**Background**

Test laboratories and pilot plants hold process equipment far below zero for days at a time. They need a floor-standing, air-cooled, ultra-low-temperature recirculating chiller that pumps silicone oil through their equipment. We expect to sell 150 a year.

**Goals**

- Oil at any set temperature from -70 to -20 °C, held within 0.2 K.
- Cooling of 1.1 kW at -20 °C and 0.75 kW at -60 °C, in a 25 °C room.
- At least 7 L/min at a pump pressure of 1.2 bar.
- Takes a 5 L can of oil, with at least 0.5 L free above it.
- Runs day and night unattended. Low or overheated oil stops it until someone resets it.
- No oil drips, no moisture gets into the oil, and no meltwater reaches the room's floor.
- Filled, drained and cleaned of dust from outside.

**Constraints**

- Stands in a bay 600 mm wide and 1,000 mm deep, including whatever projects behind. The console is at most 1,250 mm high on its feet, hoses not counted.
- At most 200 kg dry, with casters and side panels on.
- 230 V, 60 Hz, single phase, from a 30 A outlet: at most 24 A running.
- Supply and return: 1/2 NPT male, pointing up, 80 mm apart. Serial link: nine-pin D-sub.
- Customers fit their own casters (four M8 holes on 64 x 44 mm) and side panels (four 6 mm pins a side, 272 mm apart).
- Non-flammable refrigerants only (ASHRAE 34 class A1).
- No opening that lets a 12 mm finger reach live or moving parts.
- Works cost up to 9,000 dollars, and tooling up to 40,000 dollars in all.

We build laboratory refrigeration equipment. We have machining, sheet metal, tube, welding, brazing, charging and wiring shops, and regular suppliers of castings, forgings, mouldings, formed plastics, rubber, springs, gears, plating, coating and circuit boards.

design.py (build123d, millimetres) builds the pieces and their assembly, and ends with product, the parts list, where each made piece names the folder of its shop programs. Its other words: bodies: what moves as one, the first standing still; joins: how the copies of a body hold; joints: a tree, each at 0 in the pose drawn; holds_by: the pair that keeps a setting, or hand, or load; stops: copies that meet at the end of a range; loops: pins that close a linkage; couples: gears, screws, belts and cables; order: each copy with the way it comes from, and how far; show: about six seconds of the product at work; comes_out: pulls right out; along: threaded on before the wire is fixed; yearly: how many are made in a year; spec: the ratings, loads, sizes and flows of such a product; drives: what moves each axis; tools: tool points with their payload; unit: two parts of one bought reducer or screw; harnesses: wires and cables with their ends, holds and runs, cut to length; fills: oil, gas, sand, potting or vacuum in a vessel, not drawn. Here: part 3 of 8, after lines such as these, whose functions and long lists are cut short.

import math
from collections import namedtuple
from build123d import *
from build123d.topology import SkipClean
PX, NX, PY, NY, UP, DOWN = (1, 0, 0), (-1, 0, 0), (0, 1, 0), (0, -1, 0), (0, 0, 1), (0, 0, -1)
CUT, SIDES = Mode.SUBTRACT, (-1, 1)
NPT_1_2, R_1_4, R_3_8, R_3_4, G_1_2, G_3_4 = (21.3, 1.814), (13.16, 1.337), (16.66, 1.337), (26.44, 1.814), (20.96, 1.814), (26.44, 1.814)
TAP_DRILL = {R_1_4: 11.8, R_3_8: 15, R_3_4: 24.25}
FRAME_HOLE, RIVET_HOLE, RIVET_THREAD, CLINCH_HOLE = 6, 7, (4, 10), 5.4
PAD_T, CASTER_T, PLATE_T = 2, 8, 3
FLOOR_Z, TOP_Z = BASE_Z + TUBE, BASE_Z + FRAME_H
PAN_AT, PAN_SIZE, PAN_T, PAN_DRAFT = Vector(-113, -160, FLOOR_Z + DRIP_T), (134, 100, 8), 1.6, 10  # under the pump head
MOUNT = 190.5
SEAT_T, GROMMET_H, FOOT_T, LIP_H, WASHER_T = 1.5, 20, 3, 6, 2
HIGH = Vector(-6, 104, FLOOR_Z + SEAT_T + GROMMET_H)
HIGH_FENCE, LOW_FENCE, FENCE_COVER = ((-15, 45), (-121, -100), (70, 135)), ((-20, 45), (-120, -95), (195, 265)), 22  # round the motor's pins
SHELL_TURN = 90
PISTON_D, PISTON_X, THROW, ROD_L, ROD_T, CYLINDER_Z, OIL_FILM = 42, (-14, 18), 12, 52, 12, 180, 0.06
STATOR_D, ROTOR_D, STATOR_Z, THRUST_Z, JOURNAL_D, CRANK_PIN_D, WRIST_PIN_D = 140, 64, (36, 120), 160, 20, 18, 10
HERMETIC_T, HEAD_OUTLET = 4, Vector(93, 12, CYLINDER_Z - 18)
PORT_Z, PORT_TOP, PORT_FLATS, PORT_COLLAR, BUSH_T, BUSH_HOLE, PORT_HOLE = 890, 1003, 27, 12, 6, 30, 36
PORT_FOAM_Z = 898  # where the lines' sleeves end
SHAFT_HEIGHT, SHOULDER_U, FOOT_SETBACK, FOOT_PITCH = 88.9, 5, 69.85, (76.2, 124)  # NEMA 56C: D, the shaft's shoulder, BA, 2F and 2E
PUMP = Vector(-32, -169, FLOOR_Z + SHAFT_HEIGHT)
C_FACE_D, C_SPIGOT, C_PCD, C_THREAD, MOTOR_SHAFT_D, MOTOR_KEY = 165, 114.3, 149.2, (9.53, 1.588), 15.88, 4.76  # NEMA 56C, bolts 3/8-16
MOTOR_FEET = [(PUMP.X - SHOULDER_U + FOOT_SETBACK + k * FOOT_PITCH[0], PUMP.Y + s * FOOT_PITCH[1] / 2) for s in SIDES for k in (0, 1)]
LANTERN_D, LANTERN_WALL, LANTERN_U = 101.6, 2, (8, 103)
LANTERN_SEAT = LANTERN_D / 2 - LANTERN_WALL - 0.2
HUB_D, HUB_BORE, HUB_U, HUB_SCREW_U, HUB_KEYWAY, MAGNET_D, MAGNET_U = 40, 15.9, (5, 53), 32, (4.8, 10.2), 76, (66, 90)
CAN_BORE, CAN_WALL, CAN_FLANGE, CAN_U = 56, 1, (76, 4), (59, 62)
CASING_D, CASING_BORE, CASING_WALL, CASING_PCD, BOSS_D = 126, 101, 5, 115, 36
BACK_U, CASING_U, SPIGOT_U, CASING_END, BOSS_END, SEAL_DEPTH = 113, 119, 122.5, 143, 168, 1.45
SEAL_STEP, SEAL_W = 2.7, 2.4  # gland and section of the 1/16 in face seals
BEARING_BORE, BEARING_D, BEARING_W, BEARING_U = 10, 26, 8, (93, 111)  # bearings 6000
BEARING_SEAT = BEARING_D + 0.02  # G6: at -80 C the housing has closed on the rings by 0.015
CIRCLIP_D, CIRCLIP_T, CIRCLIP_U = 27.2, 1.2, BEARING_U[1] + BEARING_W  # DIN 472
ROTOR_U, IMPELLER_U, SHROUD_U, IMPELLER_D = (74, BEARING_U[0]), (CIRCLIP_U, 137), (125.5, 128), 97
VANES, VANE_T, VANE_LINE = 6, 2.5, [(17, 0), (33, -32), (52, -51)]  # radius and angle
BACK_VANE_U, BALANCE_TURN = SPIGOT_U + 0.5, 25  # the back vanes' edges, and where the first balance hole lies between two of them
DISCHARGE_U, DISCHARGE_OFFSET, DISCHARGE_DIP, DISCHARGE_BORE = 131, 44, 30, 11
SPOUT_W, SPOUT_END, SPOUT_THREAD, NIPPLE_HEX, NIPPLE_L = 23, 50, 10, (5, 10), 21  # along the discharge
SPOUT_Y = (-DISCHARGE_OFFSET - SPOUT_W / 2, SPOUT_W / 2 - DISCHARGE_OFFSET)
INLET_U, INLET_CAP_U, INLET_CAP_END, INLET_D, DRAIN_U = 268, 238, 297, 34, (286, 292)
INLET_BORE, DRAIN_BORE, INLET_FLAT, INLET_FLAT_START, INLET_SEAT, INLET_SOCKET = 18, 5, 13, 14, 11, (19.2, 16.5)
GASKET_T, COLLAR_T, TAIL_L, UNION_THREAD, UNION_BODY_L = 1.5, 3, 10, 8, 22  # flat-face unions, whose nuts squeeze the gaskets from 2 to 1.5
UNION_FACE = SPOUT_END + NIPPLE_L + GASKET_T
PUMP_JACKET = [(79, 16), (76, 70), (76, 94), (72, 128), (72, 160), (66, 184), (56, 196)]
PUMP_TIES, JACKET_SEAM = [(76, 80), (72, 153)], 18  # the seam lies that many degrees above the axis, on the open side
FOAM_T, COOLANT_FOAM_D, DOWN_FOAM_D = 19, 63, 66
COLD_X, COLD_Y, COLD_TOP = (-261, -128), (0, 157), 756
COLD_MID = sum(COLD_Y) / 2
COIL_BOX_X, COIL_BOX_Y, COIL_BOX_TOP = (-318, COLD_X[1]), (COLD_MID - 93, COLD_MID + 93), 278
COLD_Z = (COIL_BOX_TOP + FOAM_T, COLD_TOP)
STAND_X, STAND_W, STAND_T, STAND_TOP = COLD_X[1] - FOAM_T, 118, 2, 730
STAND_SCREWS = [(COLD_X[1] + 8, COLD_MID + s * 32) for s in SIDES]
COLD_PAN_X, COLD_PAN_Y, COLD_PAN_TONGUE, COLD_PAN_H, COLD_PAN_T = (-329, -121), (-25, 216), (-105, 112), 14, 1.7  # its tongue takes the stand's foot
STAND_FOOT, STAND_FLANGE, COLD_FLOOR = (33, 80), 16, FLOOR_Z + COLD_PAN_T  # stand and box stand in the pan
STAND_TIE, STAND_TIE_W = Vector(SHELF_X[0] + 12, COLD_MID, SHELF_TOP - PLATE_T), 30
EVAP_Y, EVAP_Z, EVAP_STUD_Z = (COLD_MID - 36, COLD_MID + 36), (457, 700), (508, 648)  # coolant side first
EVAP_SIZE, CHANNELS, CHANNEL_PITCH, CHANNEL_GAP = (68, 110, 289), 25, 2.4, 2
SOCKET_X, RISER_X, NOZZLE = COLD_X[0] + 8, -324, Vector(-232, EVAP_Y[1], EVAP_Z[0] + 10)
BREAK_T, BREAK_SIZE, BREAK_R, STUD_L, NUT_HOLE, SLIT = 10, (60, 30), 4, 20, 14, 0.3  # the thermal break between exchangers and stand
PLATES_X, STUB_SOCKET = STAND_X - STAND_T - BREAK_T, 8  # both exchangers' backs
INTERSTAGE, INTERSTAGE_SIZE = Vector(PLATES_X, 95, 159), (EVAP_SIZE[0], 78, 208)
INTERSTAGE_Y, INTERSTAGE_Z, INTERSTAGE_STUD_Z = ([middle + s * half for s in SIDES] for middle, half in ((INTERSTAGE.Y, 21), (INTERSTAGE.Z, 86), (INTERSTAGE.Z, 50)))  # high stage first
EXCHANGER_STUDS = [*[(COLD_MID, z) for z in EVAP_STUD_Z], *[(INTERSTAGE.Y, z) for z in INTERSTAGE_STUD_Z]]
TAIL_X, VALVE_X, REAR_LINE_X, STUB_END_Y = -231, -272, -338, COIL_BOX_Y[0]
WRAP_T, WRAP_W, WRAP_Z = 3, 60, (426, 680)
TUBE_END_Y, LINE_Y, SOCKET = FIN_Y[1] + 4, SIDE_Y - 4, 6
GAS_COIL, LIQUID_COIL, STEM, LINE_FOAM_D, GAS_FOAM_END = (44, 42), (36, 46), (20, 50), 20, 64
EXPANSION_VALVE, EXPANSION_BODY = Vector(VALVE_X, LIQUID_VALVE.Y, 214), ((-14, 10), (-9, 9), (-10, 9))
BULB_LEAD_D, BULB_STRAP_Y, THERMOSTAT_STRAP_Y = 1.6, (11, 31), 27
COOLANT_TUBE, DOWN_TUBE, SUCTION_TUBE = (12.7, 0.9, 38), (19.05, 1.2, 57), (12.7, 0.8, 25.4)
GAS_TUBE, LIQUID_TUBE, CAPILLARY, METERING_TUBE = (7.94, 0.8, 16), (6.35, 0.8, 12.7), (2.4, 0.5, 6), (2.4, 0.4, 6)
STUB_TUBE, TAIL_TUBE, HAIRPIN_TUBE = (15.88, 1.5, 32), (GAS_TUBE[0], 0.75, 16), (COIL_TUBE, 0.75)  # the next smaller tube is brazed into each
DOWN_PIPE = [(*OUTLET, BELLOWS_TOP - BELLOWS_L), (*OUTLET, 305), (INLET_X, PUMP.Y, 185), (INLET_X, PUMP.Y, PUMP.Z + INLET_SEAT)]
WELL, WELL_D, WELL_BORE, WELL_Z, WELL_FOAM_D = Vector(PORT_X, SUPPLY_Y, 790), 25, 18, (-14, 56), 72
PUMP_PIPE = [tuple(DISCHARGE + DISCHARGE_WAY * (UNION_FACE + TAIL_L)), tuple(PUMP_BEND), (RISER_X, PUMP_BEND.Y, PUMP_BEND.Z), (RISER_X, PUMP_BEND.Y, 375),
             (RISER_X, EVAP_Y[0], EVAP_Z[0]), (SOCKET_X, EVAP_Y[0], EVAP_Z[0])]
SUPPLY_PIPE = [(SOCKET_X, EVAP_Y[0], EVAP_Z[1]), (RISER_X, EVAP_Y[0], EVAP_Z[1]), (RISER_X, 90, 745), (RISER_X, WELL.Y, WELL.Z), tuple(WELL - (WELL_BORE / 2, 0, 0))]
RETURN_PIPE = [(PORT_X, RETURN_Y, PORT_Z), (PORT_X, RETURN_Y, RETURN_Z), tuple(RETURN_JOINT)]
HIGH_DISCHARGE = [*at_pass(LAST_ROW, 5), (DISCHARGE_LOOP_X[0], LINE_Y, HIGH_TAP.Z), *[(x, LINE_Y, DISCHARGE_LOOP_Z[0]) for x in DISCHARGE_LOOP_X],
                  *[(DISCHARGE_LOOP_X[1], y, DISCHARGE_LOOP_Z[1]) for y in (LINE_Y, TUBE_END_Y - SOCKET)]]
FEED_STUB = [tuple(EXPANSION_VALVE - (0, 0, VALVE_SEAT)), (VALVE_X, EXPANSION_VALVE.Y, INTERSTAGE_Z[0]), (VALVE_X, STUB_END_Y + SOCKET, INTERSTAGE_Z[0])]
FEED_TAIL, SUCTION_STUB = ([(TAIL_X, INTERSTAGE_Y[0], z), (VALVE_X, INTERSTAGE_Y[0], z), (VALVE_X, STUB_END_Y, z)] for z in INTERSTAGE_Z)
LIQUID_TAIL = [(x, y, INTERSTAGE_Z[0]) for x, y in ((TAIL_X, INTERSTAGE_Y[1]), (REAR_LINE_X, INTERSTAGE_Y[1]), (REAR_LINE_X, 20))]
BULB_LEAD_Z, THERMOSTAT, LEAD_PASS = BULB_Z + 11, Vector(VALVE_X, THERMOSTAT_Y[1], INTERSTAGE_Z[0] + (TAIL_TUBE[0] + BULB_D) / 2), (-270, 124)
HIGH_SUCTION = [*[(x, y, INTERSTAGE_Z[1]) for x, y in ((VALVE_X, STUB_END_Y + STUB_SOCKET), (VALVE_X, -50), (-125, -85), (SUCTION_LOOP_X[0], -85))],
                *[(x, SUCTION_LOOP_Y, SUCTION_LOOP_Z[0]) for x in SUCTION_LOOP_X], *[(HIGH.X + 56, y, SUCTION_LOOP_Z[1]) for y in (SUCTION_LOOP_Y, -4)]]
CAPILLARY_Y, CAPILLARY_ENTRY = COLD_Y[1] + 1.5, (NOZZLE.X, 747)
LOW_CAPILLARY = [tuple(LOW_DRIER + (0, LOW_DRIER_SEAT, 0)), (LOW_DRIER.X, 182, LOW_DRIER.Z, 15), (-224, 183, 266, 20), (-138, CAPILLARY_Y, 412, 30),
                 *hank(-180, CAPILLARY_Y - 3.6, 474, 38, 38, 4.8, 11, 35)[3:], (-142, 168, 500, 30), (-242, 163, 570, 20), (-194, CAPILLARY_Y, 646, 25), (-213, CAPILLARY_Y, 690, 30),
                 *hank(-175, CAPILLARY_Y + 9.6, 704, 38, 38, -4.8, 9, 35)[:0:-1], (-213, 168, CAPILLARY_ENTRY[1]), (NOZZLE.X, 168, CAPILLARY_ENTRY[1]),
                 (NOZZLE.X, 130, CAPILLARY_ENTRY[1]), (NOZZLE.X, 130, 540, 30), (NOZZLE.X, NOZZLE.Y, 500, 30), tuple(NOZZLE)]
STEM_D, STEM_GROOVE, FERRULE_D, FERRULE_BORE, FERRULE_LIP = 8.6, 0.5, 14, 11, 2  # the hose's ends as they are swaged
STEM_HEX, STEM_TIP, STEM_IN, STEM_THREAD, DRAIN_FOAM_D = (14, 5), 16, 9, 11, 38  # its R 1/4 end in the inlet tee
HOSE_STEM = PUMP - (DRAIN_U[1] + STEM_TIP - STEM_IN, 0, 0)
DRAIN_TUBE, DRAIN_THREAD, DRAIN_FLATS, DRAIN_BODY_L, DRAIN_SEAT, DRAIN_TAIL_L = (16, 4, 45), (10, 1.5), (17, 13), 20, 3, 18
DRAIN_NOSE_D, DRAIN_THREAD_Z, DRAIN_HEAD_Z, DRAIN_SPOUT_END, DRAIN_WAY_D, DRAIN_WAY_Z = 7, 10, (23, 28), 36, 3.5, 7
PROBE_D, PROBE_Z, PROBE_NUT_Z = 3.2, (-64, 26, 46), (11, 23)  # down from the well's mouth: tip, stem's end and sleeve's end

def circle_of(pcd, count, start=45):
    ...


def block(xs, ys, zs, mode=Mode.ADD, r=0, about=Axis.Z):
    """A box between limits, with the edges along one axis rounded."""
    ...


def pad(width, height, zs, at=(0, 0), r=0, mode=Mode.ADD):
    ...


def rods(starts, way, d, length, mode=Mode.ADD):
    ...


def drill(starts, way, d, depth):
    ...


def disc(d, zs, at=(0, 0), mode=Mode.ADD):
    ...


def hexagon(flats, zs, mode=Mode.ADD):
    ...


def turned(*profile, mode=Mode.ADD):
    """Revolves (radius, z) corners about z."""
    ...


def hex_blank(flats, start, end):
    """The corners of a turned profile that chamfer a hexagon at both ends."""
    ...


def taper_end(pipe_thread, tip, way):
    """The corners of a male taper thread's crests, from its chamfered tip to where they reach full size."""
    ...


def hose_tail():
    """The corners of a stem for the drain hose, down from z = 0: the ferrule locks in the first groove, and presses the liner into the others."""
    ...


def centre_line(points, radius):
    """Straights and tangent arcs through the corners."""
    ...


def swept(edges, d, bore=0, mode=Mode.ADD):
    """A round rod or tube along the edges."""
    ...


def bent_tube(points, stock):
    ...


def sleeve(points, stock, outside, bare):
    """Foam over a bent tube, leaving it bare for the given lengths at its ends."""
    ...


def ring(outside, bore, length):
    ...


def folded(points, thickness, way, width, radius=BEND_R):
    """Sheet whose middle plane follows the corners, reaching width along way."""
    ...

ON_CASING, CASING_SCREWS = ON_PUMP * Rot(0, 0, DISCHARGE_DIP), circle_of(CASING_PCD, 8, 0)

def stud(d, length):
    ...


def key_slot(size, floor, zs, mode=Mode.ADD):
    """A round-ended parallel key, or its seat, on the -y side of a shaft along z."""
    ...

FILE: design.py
def make_hose_stem():
    """R 1/4 to ISO 7-1, made up in the inlet tee with PTFE tape"""
    flats, high = STEM_HEX
    with BuildPart() as stem:
        turned((0, -DRAIN_TAIL_L), *hose_tail()[::-1], (R_1_4[0] / 2, 0), *taper_end(R_1_4, STEM_TIP, -1)[::-1], (0, STEM_TIP))
        hexagon(flats, (0, high))
        disc(DRAIN_BORE, (-DRAIN_TAIL_L, STEM_TIP), mode=CUT)
    return stem.part


def make_drain_cuff():
    """Keeps frost off stem and ferrule, between the inlet's cap and the rear panel"""
    r, cap = DRAIN_FOAM_D / 2, PUMP.X - INLET_CAP_END - HOSE_STEM.X
    with BuildPart() as cuff:
        turned((9, 0), (9, cap), (r, cap), (r, -DRAIN_TAIL_L), (FERRULE_D / 2, -DRAIN_TAIL_L), (FERRULE_D / 2, 0))
    return cuff.part


def make_drain_valve():
    """Its stem, below z = 0, is swaged into the hose; the plug shuts on the edge of its bore."""
    bore, core = DRAIN_BORE / 2, (DRAIN_THREAD[0] - DRAIN_THREAD[1]) / 2
    with BuildPart() as valve:
        turned((bore, -DRAIN_TAIL_L), *hose_tail()[::-1], *hex_blank(DRAIN_FLATS[0], 0, DRAIN_BODY_L), (core, DRAIN_BODY_L),
               (core, DRAIN_SEAT + (core - bore) * math.tan(math.radians(20))), (bore, DRAIN_SEAT))
        hexagon(DRAIN_FLATS[0], (-DRAIN_TAIL_L, DRAIN_BODY_L), Mode.INTERSECT)
        disc(DRAIN_THREAD[0], (DRAIN_THREAD_Z - 2, DRAIN_BODY_L), mode=CUT)
    return valve.part


def make_drain_plug():
    """Two turns lift its cone off the seat. The oil leaves by the cross hole and the spout, which takes a tube"""
    r, nose, (neck, head) = DRAIN_THREAD[0] / 2, DRAIN_NOSE_D / 2, DRAIN_HEAD_Z
    with BuildPart() as plug:
        turned((0, DRAIN_SEAT - 1), (DRAIN_BORE / 2 - 1, DRAIN_SEAT - 1), (nose, DRAIN_SEAT + 1), (nose, DRAIN_THREAD_Z), (r - 1, DRAIN_THREAD_Z), (r, DRAIN_THREAD_Z + 1),
               (r, neck - 3), (r - 1.1, neck - 3), (r - 1.1, neck), *hex_blank(DRAIN_FLATS[1], neck, head), (4, head), (4, DRAIN_SPOUT_END - 1), (3, DRAIN_SPOUT_END), (0, DRAIN_SPOUT_END))
        hexagon(DRAIN_FLATS[1], (0, DRAIN_SPOUT_END), Mode.INTERSECT)
        disc(DRAIN_WAY_D, (DRAIN_WAY_Z, DRAIN_SPOUT_END), mode=CUT)
        drill([(0, -r, DRAIN_WAY_Z)], PY, DRAIN_WAY_D - 0.5, 2 * r)
    return plug.part


def make_down_pipe():
    return bent_tube(DOWN_PIPE, DOWN_TUBE)


def make_pump_pipe():
    return bent_tube(PUMP_PIPE, COOLANT_TUBE)


def make_pump_sleeve():
    """Pared where it lies on the coil box and the feed stub's sleeve, and cemented to them."""
    with BuildPart() as foam:
        add(sleeve(PUMP_PIPE, COOLANT_TUBE, COOLANT_FOAM_D, (0, STUB_SOCKET)))
        with Locations(-Vector(PUMP_PIPE[0])):
            block(COIL_BOX_X, COIL_BOX_Y, (FLOOR_Z, COLD_Z[0]), CUT)
            drill([FEED_STUB[1]], PY, LINE_FOAM_D, STUB_END_Y - EXPANSION_VALVE.Y)
    return foam.part


def make_supply_pipe():
    return bent_tube(SUPPLY_PIPE, COOLANT_TUBE)


def make_probe_well():
    """The whole flow enters at its origin and rises along the probe, which stands 60 deep in it"""
    (mouth, floor), top, r, bore, end, way = WELL_Z, PORT_Z - WELL.Z, WELL_D / 2, WELL_BORE / 2, COOLANT_TUBE[0] / 2, DISCHARGE_BORE / 2
    with BuildPart() as well:
        turned((bore, mouth), (r - 0.5, mouth), (r, mouth + 0.5), (r, top - 20), (end, top - 12), (end, top), (way, top),
               (way, floor + (bore - way) * math.tan(math.radians(20))), (bore, floor))
        drill([(0, 0, 0)], NX, COOLANT_TUBE[0] + 0.1, WELL_D)
    return well.part


def make_well_sleeve():
    with BuildPart() as foam:
        zs = (WELL_Z[0], PORT_FOAM_Z - WELL.Z)
        disc(WELL_FOAM_D, zs)
        disc(WELL_D, zs, mode=CUT)
        drill([(0, 0, 0)], NX, COOLANT_TUBE[0] + 0.1, WELL_FOAM_D)
    return foam.part


def make_nut_cuff():
    """Covers a port's nut and bush under the deck, on which z = 0 lies"""
    r, end = COOLANT_FOAM_D / 2, TOP_Z - PLATE_T - PORT_FOAM_Z
    with BuildPart() as cuff:
        turned((22, 0), (r, 0), (r, end), (10, end), (10, BUSH_T + 10), (17, BUSH_T + 10), (17, BUSH_T), (22, BUSH_T))
    return cuff.part


def make_return_pipe():
    return bent_tube(RETURN_PIPE, COOLANT_TUBE)


def make_probe():
    with BuildPart() as probe:
        disc(PROBE_D, PROBE_Z[:2])
        disc(6, PROBE_Z[1:])
    return probe.part


def make_probe_fitting():
    """Weld end, body and nut; z runs down from the well's mouth"""
    with BuildPart() as fitting:
        disc(WELL_BORE - 0.1, (-4, 4))
        hexagon(11, (4, PROBE_NUT_Z[0] - 2))
        disc(8, (4, PROBE_NUT_Z[0]))
        hexagon(11, PROBE_NUT_Z)
        disc(PROBE_D, PROBE_Z[:2], mode=CUT)
    return fitting.part


def make_probe_cuff():
    """Covers fitting and probe as far as the lead"""
    with BuildPart() as cuff:
        turned((WELL_BORE / 2, 0), (28, 0), (16, PROBE_Z[2]), (3, PROBE_Z[2]), (3, PROBE_NUT_Z[1]), (6, PROBE_NUT_Z[1]), (6, 4), (WELL_BORE / 2, 4))
    return cuff.part


# ---------------------------------------------------------------- pump; z runs from the motor's flange toward the inlet, -y is up

MOTOR_KEY_SEAT = (MOTOR_KEY, 5.2, (16, 48))
PUMP_KEY, PUMP_KEY_FLOOR, PUMP_KEYWAY, PUMP_KEY_L, PUMP_KEY_U = 3, 3.2, 6.4, 12, (78, 122)  # DIN 6885


def make_pump_motor():
    with BuildPart() as motor:
        turned((0, 3), (C_SPIGOT / 2, 3), (C_SPIGOT / 2, 0), (C_FACE_D / 2, 0), (C_FACE_D / 2, -10), (73, -18), (73, -42), (72, -42), (72, -236), (74.5, -236),
               (74.5, -268), (71, -278), (62, -283), (0, -283))
        rods(circle_of(C_PCD, 4), DOWN, 16, 42)
        for r in (18, 30, 42, 54):
            turned((r, -283), (r + 6, -283), (r + 6, -280), (r, -280), mode=CUT)  # fan cover's grille
        foot, middle = SHAFT_HEIGHT - PLATE_T / 2, SHOULDER_U - FOOT_SETBACK - FOOT_PITCH[0] / 2
        folded([(x, y, middle - 54) for x, y in ((-74, foot), (-46, foot), (-34, 58), (34, 58), (46, foot), (74, foot))], PLATE_T, UP, 108, 3)
        with BuildSketch(Plane.XY.offset(middle - 18)):
            Polygon((-72, foot), (-50, 45), (50, 45), (72, foot), align=None)
        extrude(amount=36, dir=UP)
        with Locations(Rot(0, 0, -48)):
            block((66, 98), (-28, 28), (-78, -20), r=6, about=Axis.X)  # terminal box
        drill(circle_of(C_PCD, 4), DOWN, C_THREAD[0], 18)
        drill([(y - PUMP.Y, SHAFT_HEIGHT, PUMP.X - x) for x, y in MOTOR_FEET], NY, 9, PLATE_T)
        disc(17.1, (-30, 3), mode=CUT)
    return motor.part


def make_pump_motor_shaft():
    with BuildPart() as shaft:
        r = MOTOR_SHAFT_D / 2
        turned((0, -30), (8.5, -30), (8.5, SHOULDER_U), (r, SHOULDER_U), (r, 51), (r - 1, 52), (0, 52))
        key_slot(*MOTOR_KEY_SEAT, CUT)
    return shaft.part


def keyway(width, floor, zs):
    block((-width / 2, width / 2), (-floor, 0), zs, CUT)


def make_drive_hub():
    """The cup that carries the outer magnets"""
    (back, front), bore, seat, rim = HUB_U, HUB_BORE / 2, MAGNET_D / 2 + 0.05, MAGNET_U[1] + 2
    with BuildPart() as hub:
        turned((bore + 0.5, back), (HUB_D / 2 - 0.5, back), (HUB_D / 2, back + 0.5), (HUB_D / 2, 46), (42, 46), (43, 47), (43, rim - 0.5), (42.5, rim),
               (seat + 0.5, rim), (seat, rim - 1), (seat, MAGNET_U[0]), (35, MAGNET_U[0]), (35, front), (bore, front), (bore, back + 0.5))
        keyway(*HUB_KEYWAY, HUB_U)
        drill([(0, 0, HUB_SCREW_U)], NY, 6, HUB_D / 2)  # M6
    return hub.part


def make_outer_magnet():
    (back, front), r = MAGNET_U, MAGNET_D / 2
    with BuildPart() as rotor:
        turned((30.5, back), (r - 0.5, back), (r, back + 0.5), (r, front), (30.5, front))
    return rotor.part


def make_inner_magnet():
    (back, front), bore = MAGNET_U, BEARING_BORE / 2
    with BuildPart() as rotor:
        turned((11, back), (26.5, back), (26.5, front), (7.5, front), (7.5, ROTOR_U[1]), (bore, ROTOR_U[1]), (bore, ROTOR_U[0]), (11, ROTOR_U[0]))
        keyway(PUMP_KEY, PUMP_KEYWAY, ROTOR_U)
    return rotor.part


def make_motor_flange():
    """Sits on the NEMA 56C spigot."""
    with BuildPart() as flange:
        seat, r, u = C_SPIGOT / 2 + 0.05, C_FACE_D / 2, LANTERN_U[0]
        turned((seat, 0.5), (seat + 0.5, 0), (r - 0.5, 0), (r, 0.5), (r, u - 0.5), (r - 0.5, u), (LANTERN_SEAT, u), (LANTERN_SEAT, u + 1.5), (LANTERN_SEAT - 0.5, u + 2),
               (46, u + 2), (46, 3.5), (seat, 3.5))
        drill(circle_of(C_PCD, 4), UP, 10, u)
    return flange.part


def make_lantern_tube():
    """A thin wall keeps the motor's heat from the casing"""
    return ring(LANTERN_D, LANTERN_D - 2 * LANTERN_WALL, LANTERN_U[1] - LANTERN_U[0])


def make_pump_flange():
    """Centres the can, and clamps its flange against the back plate"""
    with BuildPart() as flange:
        seat, floor, r, u = CAN_FLANGE[0] / 2, BACK_U - CAN_FLANGE[1], CASING_D / 2, LANTERN_U[1]
        turned((30, u - 2), (LANTERN_SEAT - 0.5, u - 2), (LANTERN_SEAT, u - 1.5), (LANTERN_SEAT, u), (r - 0.5, u), (r, u + 0.5), (r, BACK_U - 0.5), (r - 0.5, BACK_U),
               (seat + 0.5, BACK_U), (seat, BACK_U - 0.5), (seat, floor), (30, floor))
        drill([(x, y, u) for x, y in CASING_SCREWS], UP, 4, BACK_U - u)  # M4
    return flange.part


def make_can():
    """Parts the wet rotor from the dry one, so that no shaft needs a seal; its face seal lies in the step at the mouth"""
    (end, floor), bore, rim, back = CAN_U, CAN_BORE / 2, CAN_FLANGE[0] / 2 - 0.05, BACK_U - CAN_FLANGE[1]
    with BuildPart() as can:
        turned((0, end), (bore, end), (bore + CAN_WALL, end + CAN_WALL), (bore + CAN_WALL, back), (rim - 0.6, back), (rim, back + 0.6), (rim, BACK_U),
               (bore + SEAL_STEP, BACK_U), (bore + SEAL_STEP, BACK_U - SEAL_DEPTH), (bore, BACK_U - SEAL_DEPTH), (bore, floor + 0.5), (bore - 0.5, floor), (0, floor))
    return can.part


def make_back_plate():
    """Closes the casing; one bore carries both bearings between a shoulder and a circlip"""
    with BuildPart() as plate:
        seat, r, end = BEARING_SEAT / 2, CASING_D / 2, BEARING_U[0] - 2
        in_can, in_casing = CAN_BORE / 2 - 0.05, CASING_BORE / 2 - 0.05
        turned((11, end), (17.5, end), (18, end + 0.5), (18, BACK_U - 5), (in_can - 0.5, BACK_U - 5), (in_can, BACK_U - 4), (in_can, BACK_U), (r - 0.5, BACK_U), (r, BACK_U + 0.5),
               (r, CASING_U - 0.5), (r - 0.5, CASING_U), (in_casing, CASING_U), (in_casing, SPIGOT_U - 0.5), (in_casing - 0.3, SPIGOT_U),
               (seat + 0.3, SPIGOT_U), (seat, SPIGOT_U - 0.6), (seat, BEARING_U[0]), (11, BEARING_U[0]))
        disc(CIRCLIP_D, (CIRCLIP_U, CIRCLIP_U + CIRCLIP_T + 0.1), mode=CUT)
        drill([(x, y, BACK_U) for x, y in CASING_SCREWS], UP, 4.5, CASING_U - BACK_U)
        drill([(x, y, SPIGOT_U) for x, y in circle_of(47, 2, 90)], DOWN, 3, 15)  # vent and flush the can
    return plate.part


def make_bearing_spacer():
    return ring(BEARING_D - 0.1, 22, BEARING_U[1] - BEARING_U[0] - BEARING_W)


def make_pump_shaft():
    """From the collar each way: a grinding relief, a bearing seat k5, a keyed hub seat, a thread relief and M8"""
    seat, hub = BEARING_BORE / 2 + 0.002, BEARING_BORE / 2 - 0.01

    def half(collar, nut, way):
        steps = [(6.5, 0), (4.8, 0), (4.8, 1), (seat, 1), (seat, BEARING_W + 0.5), (hub, BEARING_W + 0.5)]
        end = [(hub, -0.8), (hub - 0.3, -0.5), (3.1, -0.5), (3.1, 2), (4, 2), (4, 9.2), (3.2, 10), (0, 10)]
        return [*[(r, collar + way * z) for r, z in steps], *[(r, nut + way * z) for r, z in end]]

    with BuildPart() as shaft:
        turned(*half(BEARING_U[0] + BEARING_W, ROTOR_U[0], -1)[::-1], *half(BEARING_U[1], IMPELLER_U[1], 1))
        for u in PUMP_KEY_U:
            key_slot(PUMP_KEY, PUMP_KEY_FLOOR, (u, u + PUMP_KEY_L), CUT)
    return shaft.part

def impeller_casting(stock=0):
    """Half open, its vanes curved back, with straight vanes behind the shroud, and that much stock on the faces that are turned."""
    line = Edge.make_three_point_arc(*[Vector(r, 0).rotate(Axis.Z, angle) for r, angle in VANE_LINE])
    with BuildPart() as casting:
        disc(IMPELLER_D + 20, SHROUD_U)
        with BuildSketch(Plane.XY.offset(SHROUD_U[1])) as vanes:
            with PolarLocations(0, VANES):
                SlotArc(line, VANE_T)
            Circle(8.5)
        extrude(vanes.sketch, IMPELLER_U[1] + stock - SHROUD_U[1], UP)
        with BuildSketch(Plane.XY.offset(SHROUD_U[0])) as back_vanes:
            with PolarLocations(0, VANES // 2, BALANCE_TURN + 180 / VANES, 180):
                Rectangle(IMPELLER_D + 8, VANE_T)
            Circle(10)
        extrude(back_vanes.sketch, SHROUD_U[0] + stock - BACK_VANE_U, DOWN)
        disc(15 + 2 * stock, (IMPELLER_U[0], SHROUD_U[0]))
        for side in SHROUD_U:
            shroud = casting.faces().filter_by(Plane.XY).filter_by_position(Axis.Z, side - 0.1, side + 0.1)[0]
            fillet([edge for root in shroud.inner_wires() for edge in root.edges()], 0.8)
        disc(IMPELLER_D + 2 * stock, (IMPELLER_U[0], IMPELLER_U[1] + stock), mode=Mode.INTERSECT)
    return casting.part


def make_impeller():
    """The back vanes spin the oil behind the shroud, which leaves about 80 N of thrust; the holes at the eye draw the flush through the bearings"""
    with BuildPart() as impeller:
        add(impeller_casting())
        disc(BEARING_BORE, IMPELLER_U, mode=CUT)
        keyway(PUMP_KEY, PUMP_KEYWAY, IMPELLER_U)
        drill([(x, y, SHROUD_U[0]) for x, y in circle_of(26, 3, BALANCE_TURN)], UP, 3, SHROUD_U[1] - SHROUD_U[0])
    return impeller.part


def casing_casting(stock=0):
    """A ring chamber with lugs and a tangential spout along x, with that much stock on the faces that are machined."""
    back, flange, eye = CASING_U - stock, CASING_U + CASING_WALL, TAP_DRILL[R_3_4]
    spout = Face.make_rect(SPOUT_END, SPOUT_W, Plane((SPOUT_END / 2, -DISCHARGE_OFFSET, 0)))
    with BuildPart() as casting:
        with BuildSketch(Plane.XY.offset(flange)) as body:
            Circle(CASING_BORE / 2 + CASING_WALL)
            with PolarLocations(CASING_PCD / 2 - 4, len(CASING_SCREWS), -DISCHARGE_DIP):
                SlotCenterToCenter(8, 10)
            add(spout)
            Polygon((0, 0), (SPOUT_END, SPOUT_Y[1] - 5), (SPOUT_END, SPOUT_Y[1] + 5), align=None)
            fillet([corner for corner in body.vertices() if abs(Vector(corner).length - CASING_BORE / 2 - CASING_WALL) < 0.01 and corner.Y > SPOUT_Y[0] + 0.01], 2)
        extrude(body.sketch, CASING_END - flange, UP)
        disc(2 * CASING_D, (back, flange))
        disc(BOSS_D, (CASING_END, BOSS_END + stock))
        for level, r in ((flange, 1), (CASING_END, 3)):
            fillet(casting.faces().filter_by_position(Axis.Z, level - 0.1, level + 0.1)[0].inner_wires()[0].edges(), r)
        with BuildSketch(Plane.XY.offset(back)) as rim:
            Circle(CASING_D / 2)
            add(spout)
        extrude(rim.sketch, BOSS_END + stock - back, UP, mode=Mode.INTERSECT)
        chamber = Solid.make_cylinder(CASING_BORE / 2 - stock, CASING_END - flange, Plane((0, 0, back)))
        add(chamber.fillet(stock, [chamber.edges().sort_by(Axis.Z)[-1]]) if stock else chamber, mode=CUT)
        disc(eye - 2 * stock, (back, BOSS_END + stock), mode=CUT)
    return casting.part


def make_pump_casing():
    """Inlet Rp 3/4, discharge Rp 3/8 to ISO 7-1; its face seal lies in the step at the mouth"""
    mouth = [(SPOUT_END, -DISCHARGE_OFFSET, DISCHARGE_U)]
    with BuildPart() as casing:
        add(casing_casting())
        disc(CASING_BORE + 2 * SEAL_STEP, (CASING_U, CASING_U + SEAL_DEPTH), mode=CUT)
        disc(R_3_4[0], (BOSS_END - 16, BOSS_END), mode=CUT)
        drill([(x, y, CASING_U) for x, y in circle_of(CASING_PCD, len(CASING_SCREWS), -DISCHARGE_DIP)], UP, 4.5, CASING_END - CASING_U)
        drill(mouth, NX, DISCHARGE_BORE, SPOUT_END)
        drill([Vector(mouth[0]) - (SPOUT_THREAD, 0, 0)], PX, R_3_8[0], 2 * SPOUT_THREAD)
        drill(mouth, NX, TAP_DRILL[R_3_8], SPOUT_THREAD + 3)
    return casing.part


def make_discharge_nipple():
    """R 3/8 in the casing, made up with PTFE tape; G 1/2 with a flat face for the union"""
    inner, outer, tip, (back, front) = R_3_8[0] / 2, G_1_2[0] / 2, 2 - SPOUT_THREAD, NIPPLE_HEX
    with BuildPart() as nipple:
        turned((0, tip), *taper_end(R_3_8, tip, 1), (inner, back - 2.5), (inner - 1.2, back - 2.5), (inner - 1.2, back), *hex_blank(22, back, front),
               (outer - 1.3, front), (outer - 1.3, front + 3), (outer, front + 3), (outer, NIPPLE_L - 1.2), (outer - 1.2, NIPPLE_L), (0, NIPPLE_L))
        hexagon(22, (tip, NIPPLE_L), Mode.INTERSECT)
        disc(DISCHARGE_BORE, (tip, NIPPLE_L), mode=CUT)
    return nipple.part


def make_inlet_tee():
    """R 3/4 in the casing, made up with PTFE tape; takes the down pipe in a socket on its flat, and the drain hose in Rp 1/4"""
    r, male, tip, (root, end) = INLET_D / 2, R_3_4[0] / 2, BOSS_END - 13, DRAIN_U
    bore, drain, boss = INLET_BORE / 2, TAP_DRILL[R_1_4] / 2, 11
    with BuildPart() as tee:
        turned((bore, tip), *taper_end(R_3_4, tip, 1), (male, BOSS_END + 2), (male - 1.5, BOSS_END + 2), (male - 1.5, BOSS_END + 6), (r - 1, BOSS_END + 6), (r, BOSS_END + 7),
               (r, root - 1), (r - 1, root), (boss, root), (boss, end - 0.5), (boss - 0.5, end), (drain, end),
               (drain, INLET_U + bore + (bore - drain) * math.tan(math.radians(20))), (bore, INLET_U + bore))
        disc(R_1_4[0], (end - STEM_THREAD, end), mode=CUT)
        block((-r, r), (-r, -INLET_FLAT), (INLET_U - INLET_FLAT_START, root), CUT)
        drill([(0, 0, INLET_U)], NY, INLET_SOCKET[1], r)
        drill([(0, -INLET_SEAT, INLET_U)], NY, INLET_SOCKET[0], r)
    return tee.part


def pump_room():
    with BuildPart() as room:
        disc(CASING_D - 3, (PUMP_JACKET[0][1], CASING_END + 5))
        disc(BOSS_D, (CASING_END, PUMP_JACKET[-1][1]))
        block((0, SPOUT_END), SPOUT_Y, (CASING_U, CASING_END))
        rods([(SPOUT_END, -DISCHARGE_OFFSET, DISCHARGE_U)], PX, 40, 22)
    return room.part


def pump_foam():
    """Covers lantern, casing and spout; it parts on the discharge's axis, and a seam runs along its side."""
    with BuildPart() as foam:
        turned((0, PUMP_JACKET[0][1]), *PUMP_JACKET, (0, PUMP_JACKET[-1][1]))
        with BuildSketch(Plane.XZ.rotated((0, 0, 180 + JACKET_SEAM - DISCHARGE_DIP))):
            Polygon(*[(r + 1, u) for r, u in PUMP_JACKET], *[(r - 1, u) for r, u in PUMP_JACKET[::-1]], align=None)
        extrude(amount=1, both=True, mode=CUT)
        block((0, SPOUT_END), (-DISCHARGE_OFFSET - 21, 21 - DISCHARGE_OFFSET), (DISCHARGE_U - 19, DISCHARGE_U + 19), r=8, about=Axis.X)
        add(pump_room(), mode=CUT)
    return foam.part


def pump_foam_half(keep):
    with BuildPart() as jacket:
        add(pump_foam())
        split(bisect_by=Plane.XY.offset(DISCHARGE_U), keep=keep)
    return jacket.part


def make_lantern_jacket():
    return pump_foam_half(Keep.BOTTOM)


def make_pump_jacket():
    return pump_foam_half(Keep.TOP)


def make_discharge_cuff():
    """Wound over nipple and union, up against the jacket, once both are tight"""
    start, length = [(SPOUT_END, -DISCHARGE_OFFSET, DISCHARGE_U)], UNION_FACE + TAIL_L - SPOUT_END
    with BuildPart() as cuff:
        rods(start, PX, 56, length)
        drill(start, PX, 27, length)
        turned((0, PUMP_JACKET[0][1]), *PUMP_JACKET, (0, PUMP_JACKET[-1][1]), mode=CUT)
    return cuff.part


def make_inlet_jacket():
    with BuildPart() as jacket:
        turned((INLET_D / 2, PUMP_JACKET[-1][1]), (38, PUMP_JACKET[-1][1]), (36, INLET_CAP_U), (INLET_D / 2, INLET_CAP_U))
    return jacket.part


def inlet_room():
    """For the tee, and the down pipe that leaves it."""
    with BuildPart() as room:
        disc(INLET_D, (INLET_CAP_U - 10, DRAIN_U[0]))
        block((-10, 10), (-40, 0), (INLET_CAP_U - 10, INLET_U + 10), r=9, about=Axis.Y)
    return room.part


def make_inlet_cap():
    with BuildPart() as cap:
        turned((11, INLET_CAP_U), (36, INLET_CAP_U), (34, DRAIN_U[0] + 2), (26, INLET_CAP_END), (11, INLET_CAP_END))
        add(inlet_room(), mode=CUT)
    return cap.part


# ---------------------------------------------------------------- cold box

def cold_pan_form(inset):
    """The cold box pan's outside, or with the wall as inset its tool; it lies bottom up, its rim on z = 0, so that y is reversed."""
    (rear, front), (left, right), (tip, width) = COLD_PAN_X, COLD_PAN_Y, COLD_PAN_TONGUE
    near, far, flare = COLD_MID - width / 2, COLD_MID + width / 2, tip - front
    with BuildPart() as form:
        with BuildSketch() as rim:
            Polygon(*[(x, -y) for x, y in ((rear, right), (front, right), (front, far + flare), (tip, far), (tip, near + flare), (front, near), (front, left), (rear, left))], align=None)
            fillet(rim.vertices(), 10)
            offset(amount=-inset)
        extrude(amount=COLD_PAN_H - inset, taper=PAN_DRAFT)
        fillet(form.edges().group_by(Axis.Z)[-1], 4 - inset)
    return form.part


def make_cold_box_pan():
    """Holds what sweats or thaws off the cold box until the condenser's warm air has dried it"""
    with BuildPart() as part:
        add(cold_pan_form(0))
        add(cold_pan_form(COLD_PAN_T), mode=CUT)
        drill([(x, -y, COLD_PAN_H) for x, y in STAND_SCREWS], DOWN, FRAME_HOLE, COLD_PAN_T)
    return part.part


def make_exchanger_stand():
    """A channel with a foot; the origin is in the pan under the back of its web"""
    with BuildPart() as stand:
        t, y, (toe, width) = STAND_T, (STAND_W - STAND_T) / 2, STAND_FOOT
        folded([(-STAND_FLANGE, -y, 8), (-t / 2, -y, 8), (-t / 2, y, 8), (-STAND_FLANGE, y, 8)], t, UP, STAND_TOP - COLD_FLOOR - 8, t)
        folded([(x, -width / 2, z) for x, z in ((-t / 2, 8), (-t / 2, t / 2), (toe, t / 2))], t, PY, width, t)
        drill([(x - STAND_X, y - COLD_MID) for x, y in STAND_SCREWS], UP, FRAME_HOLE, t)
        drill([(0, y - COLD_MID, z - COLD_FLOOR) for y, z in EXCHANGER_STUDS], NX, 6.6, t)
    return stand.part


def make_exchanger_pad():
    """Carries an exchanger's stud clear of the stand, and passes little heat"""
    with BuildPart() as part:
        pad(*BREAK_SIZE, (0, BREAK_T), r=BREAK_R)
        drill([(0, 0)], UP, 6.6, BREAK_T)
    return part.part


def make_stand_liner():
    """Fills the room round the pads, so that no cold air reaches the stand's web"""
    half = STAND_W / 2 - 2 * STAND_T
    with BuildPart() as liner:
        block((COLD_MID - half, COLD_MID + half), (COLD_FLOOR + FOAM_T, COLD_TOP), (0, BREAK_T))
        for at in EXCHANGER_STUDS:
            pad(*BREAK_SIZE, (0, BREAK_T), at, BREAK_R, CUT)
    return liner.part


def make_nut_plug():
    """Cemented into the cold box's front over each stud"""
    return stud(NUT_HOLE, BREAK_T)


def make_stand_tie():
    """Holds the stand's web to the shelf; its origin is the bolt, under the shelf plate"""
    with BuildPart() as tie:
        block((STAND_X - STAND_TIE.X, 10), (-STAND_TIE_W / 2, STAND_TIE_W / 2), (-STAND_T, 0))
        fillet(tie.edges().filter_by(Axis.Z).group_by(Axis.X)[-1], 5)
        drill([(0, 0)], DOWN, FRAME_HOLE, STAND_T)
    return tie.part


def plate_pack(at, size, port_y, port_z, header, seat_x, tubes, stud_z):
    """Brazed plates, the middle of their back at the origin. The two fluids take turns in the channels, each sealed round the other's ports."""
    depth, width, height = size
    ports = [[(y - at.Y, z - at.Z) for z in port_z] for y in port_y]
    pack = (CHANNELS - 1) * CHANNEL_PITCH + CHANNEL_GAP
    channels, mouth, first = [], seat_x - STUB_SOCKET - at.X, -(depth + pack) / 2
    for sealed in ports[::-1]:
        with BuildSketch(Plane.YZ) as channel:
            RectangleRounded(width - 6, height - 6, 15)
            with Locations(*sealed):
                Circle(header / 2 + 3, mode=CUT)
        channels.append(Solid.extrude(channel.sketch.faces()[0], (CHANNEL_GAP, 0, 0)))
    with BuildPart() as plates:
        block((-depth, 0), (-width / 2, width / 2), (-height / 2, height / 2), r=18, about=Axis.X)
        for port, (d, *_) in zip(ports[0] + ports[1], tubes):
            rods([(mouth, *port)], PX, d + 4, -mouth - depth)
            drill([(mouth, *port)], PX, d + 0.1, STUB_SOCKET)
            drill([(mouth, *port)], PX, d - 1.7, first - mouth)
        add([Pos(first + CHANNEL_PITCH * k, 0, 0) * channels[k % 2] for k in range(CHANNELS)], mode=CUT)
        drill([(first, *port) for port in ports[0] + ports[1]], PX, header, pack)
        rods([(0, 0, z - at.Z) for z in stud_z], PX, 6, STUD_L)
    return plates.part


def make_evaporator():
    """The capillary enters by a nozzle in the refrigerant's inlet"""
    at = Vector(PLATES_X, COLD_MID, sum(EVAP_Z) / 2)
    plates = plate_pack(at, EVAP_SIZE, EVAP_Y, EVAP_Z, 20, SOCKET_X, [COOLANT_TUBE] * 2 + [SUCTION_TUBE] * 2, EVAP_STUD_Z)
    with BuildPart() as evaporator:
        add(plates)
        socket_for(LOW_CAPILLARY, at, CAPILLARY[0], 10)
        drill([NOZZLE - at], DOWN, 1.5, 8)
    return evaporator.part


def make_interstage_condenser():
    """The high stage boils upward in it, and the low stage condenses downward"""
    return plate_pack(INTERSTAGE, INTERSTAGE_SIZE, INTERSTAGE_Y, INTERSTAGE_Z, 16, TAIL_X, [TAIL_TUBE, STUB_TUBE, TAIL_TUBE, LIQUID_TUBE], INTERSTAGE_STUD_Z)


def make_feed_stub():
    return bent_tube(FEED_STUB, LIQUID_TUBE)


def make_feed_tail():
    return bent_tube(FEED_TAIL, TAIL_TUBE)


def make_liquid_tail():
    return bent_tube(LIQUID_TAIL, TAIL_TUBE)


def make_suction_stub():
    return bent_tube(SUCTION_STUB, STUB_TUBE)


def foam_wall(across, heights, *holes, slit_to=None):
    """x runs across the wall; each entry of holes is a diameter and its places. Slits from the holes to one edge let it go round brazed lines, and are cemented shut."""
    with BuildPart() as wall:
        block(across, heights, (0, FOAM_T))
        for d, places in holes:
            drill(places, UP, d, FOAM_T)
            for x, z in places * (slit_to is not None):
                block(sorted((x, slit_to)), (z - SLIT / 2, z + SLIT / 2), (0, FOAM_T), CUT)
    return wall.part


def make_cold_box_rear():
    return foam_wall(COLD_Y, COLD_Z, (16.5, [(y, z) for y in EVAP_Y for z in EVAP_Z]), slit_to=COLD_Y[0])


def make_cold_box_front():
    """Closes the coil box too. It fits round the stand's foot and tie"""
    tie = STAND_TIE.Z - STAND_T / 2
    with BuildPart() as wall:
        add(foam_wall((COLD_Y[0] + FOAM_T, COLD_Y[1] - FOAM_T), (COIL_BOX_TOP, COLD_TOP)))
        add(foam_wall((COIL_BOX_Y[0] + FOAM_T, COIL_BOX_Y[1] - FOAM_T), (COLD_FLOOR, COIL_BOX_TOP)))
        drill(EXCHANGER_STUDS, UP, NUT_HOLE, FOAM_T)
        pad(STAND_FOOT[1], 2 * STAND_T, (0, FOAM_T), (COLD_MID, COLD_FLOOR), mode=CUT)
        pad(STAND_TIE_W, STAND_T, (0, FOAM_T), (STAND_TIE.Y, tie), mode=CUT)
        block((COLD_Y[0], STAND_TIE.Y), (tie - SLIT / 2, tie + SLIT / 2), (0, FOAM_T), CUT)
    return wall.part


def make_cold_box_left():
    return foam_wall((COLD_X[0] + FOAM_T, COLD_X[1]), COLD_Z)


def make_cold_box_right():
    """It closes round the capillary"""
    return foam_wall((COLD_X[0] + FOAM_T, COLD_X[1]), COLD_Z, (CAPILLARY[0], [CAPILLARY_ENTRY]), slit_to=COLD_X[0])


def make_cold_box_lid():
    return foam_wall(COLD_X, COLD_Y)


def make_cold_box_floor():
    """It is cut round the stand's web and flanges"""
    with BuildPart() as floor:
        add(foam_wall((COIL_BOX_X[0] + FOAM_T, STAND_X), (COIL_BOX_Y[0] + FOAM_T, COIL_BOX_Y[1] - FOAM_T)))
        pad(2 * STAND_T, STAND_W, (0, FOAM_T), (STAND_X, COLD_MID), mode=CUT)
        for s in SIDES:
            pad(2 * STAND_FLANGE, 2 * STAND_T, (0, FOAM_T), (STAND_X, COLD_MID + s * (STAND_W / 2 - STAND_T)), mode=CUT)
    return floor.part


def make_coil_box_rear():
    return foam_wall(COIL_BOX_Y, (COLD_FLOOR, COIL_BOX_TOP), (10, [(INTERSTAGE_Y[1], z) for z in INTERSTAGE_Z]), slit_to=COIL_BOX_Y[0])


def make_coil_box_left():
    holes = (TAIL_TUBE[0], [(VALVE_X, INTERSTAGE_Z[0])]), (BULB_LEAD_D, [(VALVE_X, BULB_LEAD_Z)]), (15.5, [(VALVE_X, INTERSTAGE_Z[1])])
    return foam_wall((COIL_BOX_X[0] + FOAM_T, COIL_BOX_X[1]), (COLD_FLOOR, COIL_BOX_TOP), *holes, slit_to=COIL_BOX_X[1])


def make_coil_box_right():
    return foam_wall((COIL_BOX_X[0] + FOAM_T, COIL_BOX_X[1]), (COLD_FLOOR, COIL_BOX_TOP))


def make_coil_box_lid():
    """A ledge on which the cold box stands"""
    with BuildPart() as lid:
        add(foam_wall(COIL_BOX_X, COIL_BOX_Y))
        block((COLD_X[0] + FOAM_T, COLD_X[1]), (COLD_Y[0] + FOAM_T, COLD_Y[1] - FOAM_T), (0, FOAM_T), CUT)
        drill([LEAD_PASS], UP, 6, FOAM_T)
        block((COIL_BOX_X[0], LEAD_PASS[0]), (LEAD_PASS[1] - SLIT / 2, LEAD_PASS[1] + SLIT / 2), (0, FOAM_T), CUT)  # lets the thermostat's leads in
    return lid.part


def capillary_wrap(*tail):
    """Foam tape that holds a coil of capillary to the cold box's wall."""
    wall, over = COLD_Y[1] + WRAP_T / 2, CAPILLARY_Y + 10.5 + WRAP_T / 2
    with BuildPart() as wrap:
        folded([(x, y, 0) for x, y in ((COLD_X[0] + FOAM_T, wall), (-230, wall), (-218, over), (-135, over), *tail)], WRAP_T, UP, WRAP_W, 3)
    return wrap.part


# ---------------------------------------------------------------- compressors, vessels, valves and refrigerant lines

def compressor_block():
    """Stator, crankcase, cylinder and head."""
    half, deck, plenum = PISTON_D / 2 + 6, THROW + ROD_L + PISTON_X[1] + 0.5, (HEAD_OUTLET.X - 6, HEAD_OUTLET.X + 6)
    with BuildPart() as body:
        disc(STATOR_D, STATOR_Z)
        disc(STATOR_D - 22, (STATOR_Z[0] - 18, STATOR_Z[1] + 18))  # end windings
        disc(ROTOR_D + 0.8, (0, THRUST_Z), mode=CUT)
        rods([(x, y, STATOR_Z[0]) for x, y in circle_of(STATOR_D - 18, 4)], DOWN, 14, STATOR_Z[0] + HERMETIC_T)
        for s in SIDES:
            pad(7, 30, (STATOR_Z[1], CYLINDER_Z - half), (s * (STATOR_D / 2 - 6), 0))
        block((2.5 - STATOR_D / 2, STATOR_D / 2 - 2.5), (-half, half), (CYLINDER_Z - half - 10, CYLINDER_Z - half))
        disc(JOURNAL_D + 14, (STATOR_Z[1] + 0.5, THRUST_Z))
        disc(JOURNAL_D, (0, THRUST_Z), mode=CUT)
        block((deck - 2 * THROW - 24, plenum[1] + 3), (-half, half), (CYLINDER_Z - half, CYLINDER_Z + half))
        drill([(deck, 0, CYLINDER_Z)], NX, PISTON_D, 2 * THROW + 24)
        drill([(deck, s * HEAD_OUTLET.Y, CYLINDER_Z) for s in SIDES], PX, 9, plenum[0] - deck)
        for ys in ((-half, -2), (2, half - 4)):
            block(plenum, ys, (HEAD_OUTLET.Z - 2, CYLINDER_Z + 20), CUT)
    return body.part


def make_crankshaft():
    """With the motor's rotor; its foot dips in the oil"""
    with BuildPart() as shaft:
        disc(JOURNAL_D - OIL_FILM, (8, THRUST_Z))
        disc(ROTOR_D, STATOR_Z)
        disc(2 * THROW + CRANK_PIN_D + 4, (THRUST_Z, CYLINDER_Z - ROD_T / 2))
        disc(CRANK_PIN_D - OIL_FILM, (THRUST_Z, CYLINDER_Z + ROD_T), (THROW, 0))
    return shaft.part


def make_connecting_rod():
    """Its origin lies in the big end"""
    zs, eyes = (-ROD_T / 2, ROD_T / 2), ((CRANK_PIN_D, (0, 0)), (WRIST_PIN_D, (ROD_L, 0)))
    with BuildPart() as rod:
        block((0, ROD_L), (-4, 4), zs)
        for d, at in eyes:
            disc(d + 8, zs, at)
            disc(d, zs, at, CUT)
    return rod.part


def make_piston():
    """Its origin lies in the wrist pin"""
    (skirt, crown), zs = PISTON_X, (-ROD_T / 2 - 0.2, ROD_T / 2 + 0.2)
    with BuildPart() as piston:
        rods([(skirt, 0, 0)], PX, PISTON_D - OIL_FILM, crown - skirt)
        block((skirt, crown - 6), (-14, 14), zs, CUT)
        disc(WRIST_PIN_D - OIL_FILM, zs)
    return piston.part


def compressor_shell(length, width, height, seam):
    """Basin, cover, girth weld and foot plate of a hermetic compressor, round its block; z = 0 under the foot."""
    def oval(inset, start, end):
        with BuildSketch(Plane.XY.offset(start), mode=Mode.PRIVATE) as plan:
            SlotOverall(length - 2 * inset, width - 2 * inset, rotation=SHELL_TURN)
        return Solid.extrude(plan.sketch.faces()[0], (0, 0, end - start))

    basin, belly, cover, bead = oval(6, -6, seam), oval(1, seam - 34, seam), oval(0, seam, height), oval(-2, seam - 3, seam + 3)
    sump, dome = oval(6 + HERMETIC_T, HERMETIC_T - 6, seam), oval(HERMETIC_T, seam, height - HERMETIC_T)
    half, lip = MOUNT / 2 + 17, MOUNT / 2 + 20
    with BuildPart() as shell:
        add(basin.fillet(22, basin.edges().group_by(Axis.Z)[0]))
        add(belly.fillet(14, belly.edges().group_by(Axis.Z)[0]))
        add(cover.fillet(60, cover.edges().group_by(Axis.Z)[-1]))
        add(bead.fillet(1.9, bead.edges().filter_by(Plane.XY)))
        with BuildSketch() as foot:
            Rectangle(2 * half, 2 * half - 4)
            chamfer(foot.vertices(), 10)
            with GridLocations(2 * half, 0, 2, 1):
                RectangleRounded(44, MOUNT - 46, 10, mode=CUT)  # waisted between the grommets
        extrude(foot.sketch, FOOT_T)
        folded([(10 - half, s * lip, z) for s, z in ((-1, -10), (-1, FOOT_T / 2), (1, FOOT_T / 2), (1, -10))], FOOT_T, PX, 2 * half - 20, FOOT_T)
        drill([(sx * MOUNT / 2, sy * MOUNT / 2) for sx in SIDES for sy in SIDES], UP, 19, FOOT_T)
        add(sump.fillet(22 - HERMETIC_T, sump.edges().group_by(Axis.Z)[0]), mode=CUT)
        add(dome.fillet(60 - HERMETIC_T, dome.edges().group_by(Axis.Z)[-1]), mode=CUT)
        add(compressor_block(), rotation=(0, 0, SHELL_TURN))
    return shell.part


def socket_for(line, origin, d, length, depth=SOCKET, end=-1, passage=4):
    """A brazing stub of a bought unit at origin, round one end of a line; its bore goes on for the length of passage."""
    seat = Vector(*line[end][:3]) - origin
    out = (Vector(*line[1 if end == 0 else -2][:3]) - origin - seat).normalized()
    rods([seat + out * depth], -out, d + 3, length)
    drill([seat], out, d + 0.1, depth)
    drill([seat], -out, 0.7 * d, passage)


LOW_SERVICE = [(15, 155, 780), (15, 155, 736)]
HIGH_SERVICE = [(-64, LINE_Y, 280), (-64, 200, 280)]
SUCTION_SWITCH_L, SUCTION_SWITCH_AT = 56, HIGH + (0, -115, 233)
SUCTION_SWITCH = [tuple(SUCTION_SWITCH_AT - (0, SUCTION_SWITCH_L, 0)), tuple(SUCTION_SWITCH_AT)]


def make_high_compressor():
    with BuildPart() as compressor:
        add(compressor_shell(240, 172, 262, 140))
        block(*HIGH_FENCE, r=6, about=Axis.Y)
        head, stub = HEAD_OUTLET.rotate(Axis.Z, SHELL_TURN), Vector(HIGH_DISCHARGE[-1]) - HIGH - (0, 16, 0)
        loop = centre_line([head, (head.X, head.Y, 125), (stub.X, 58, 125), (stub.X, 58, stub.Z), stub], 16)
        swept(loop, 7)
        socket_for(HIGH_DISCHARGE, HIGH, GAS_TUBE[0], 28, passage=19)
        swept(loop, 4.5, mode=CUT)
        socket_for(HIGH_SUCTION, HIGH, SUCTION_TUBE[0], 34, 8, passage=26)
        for line in (HIGH_SERVICE, SUCTION_SWITCH):
            socket_for(line, HIGH, LIQUID_TUBE[0], 30, passage=24)
    return compressor.part
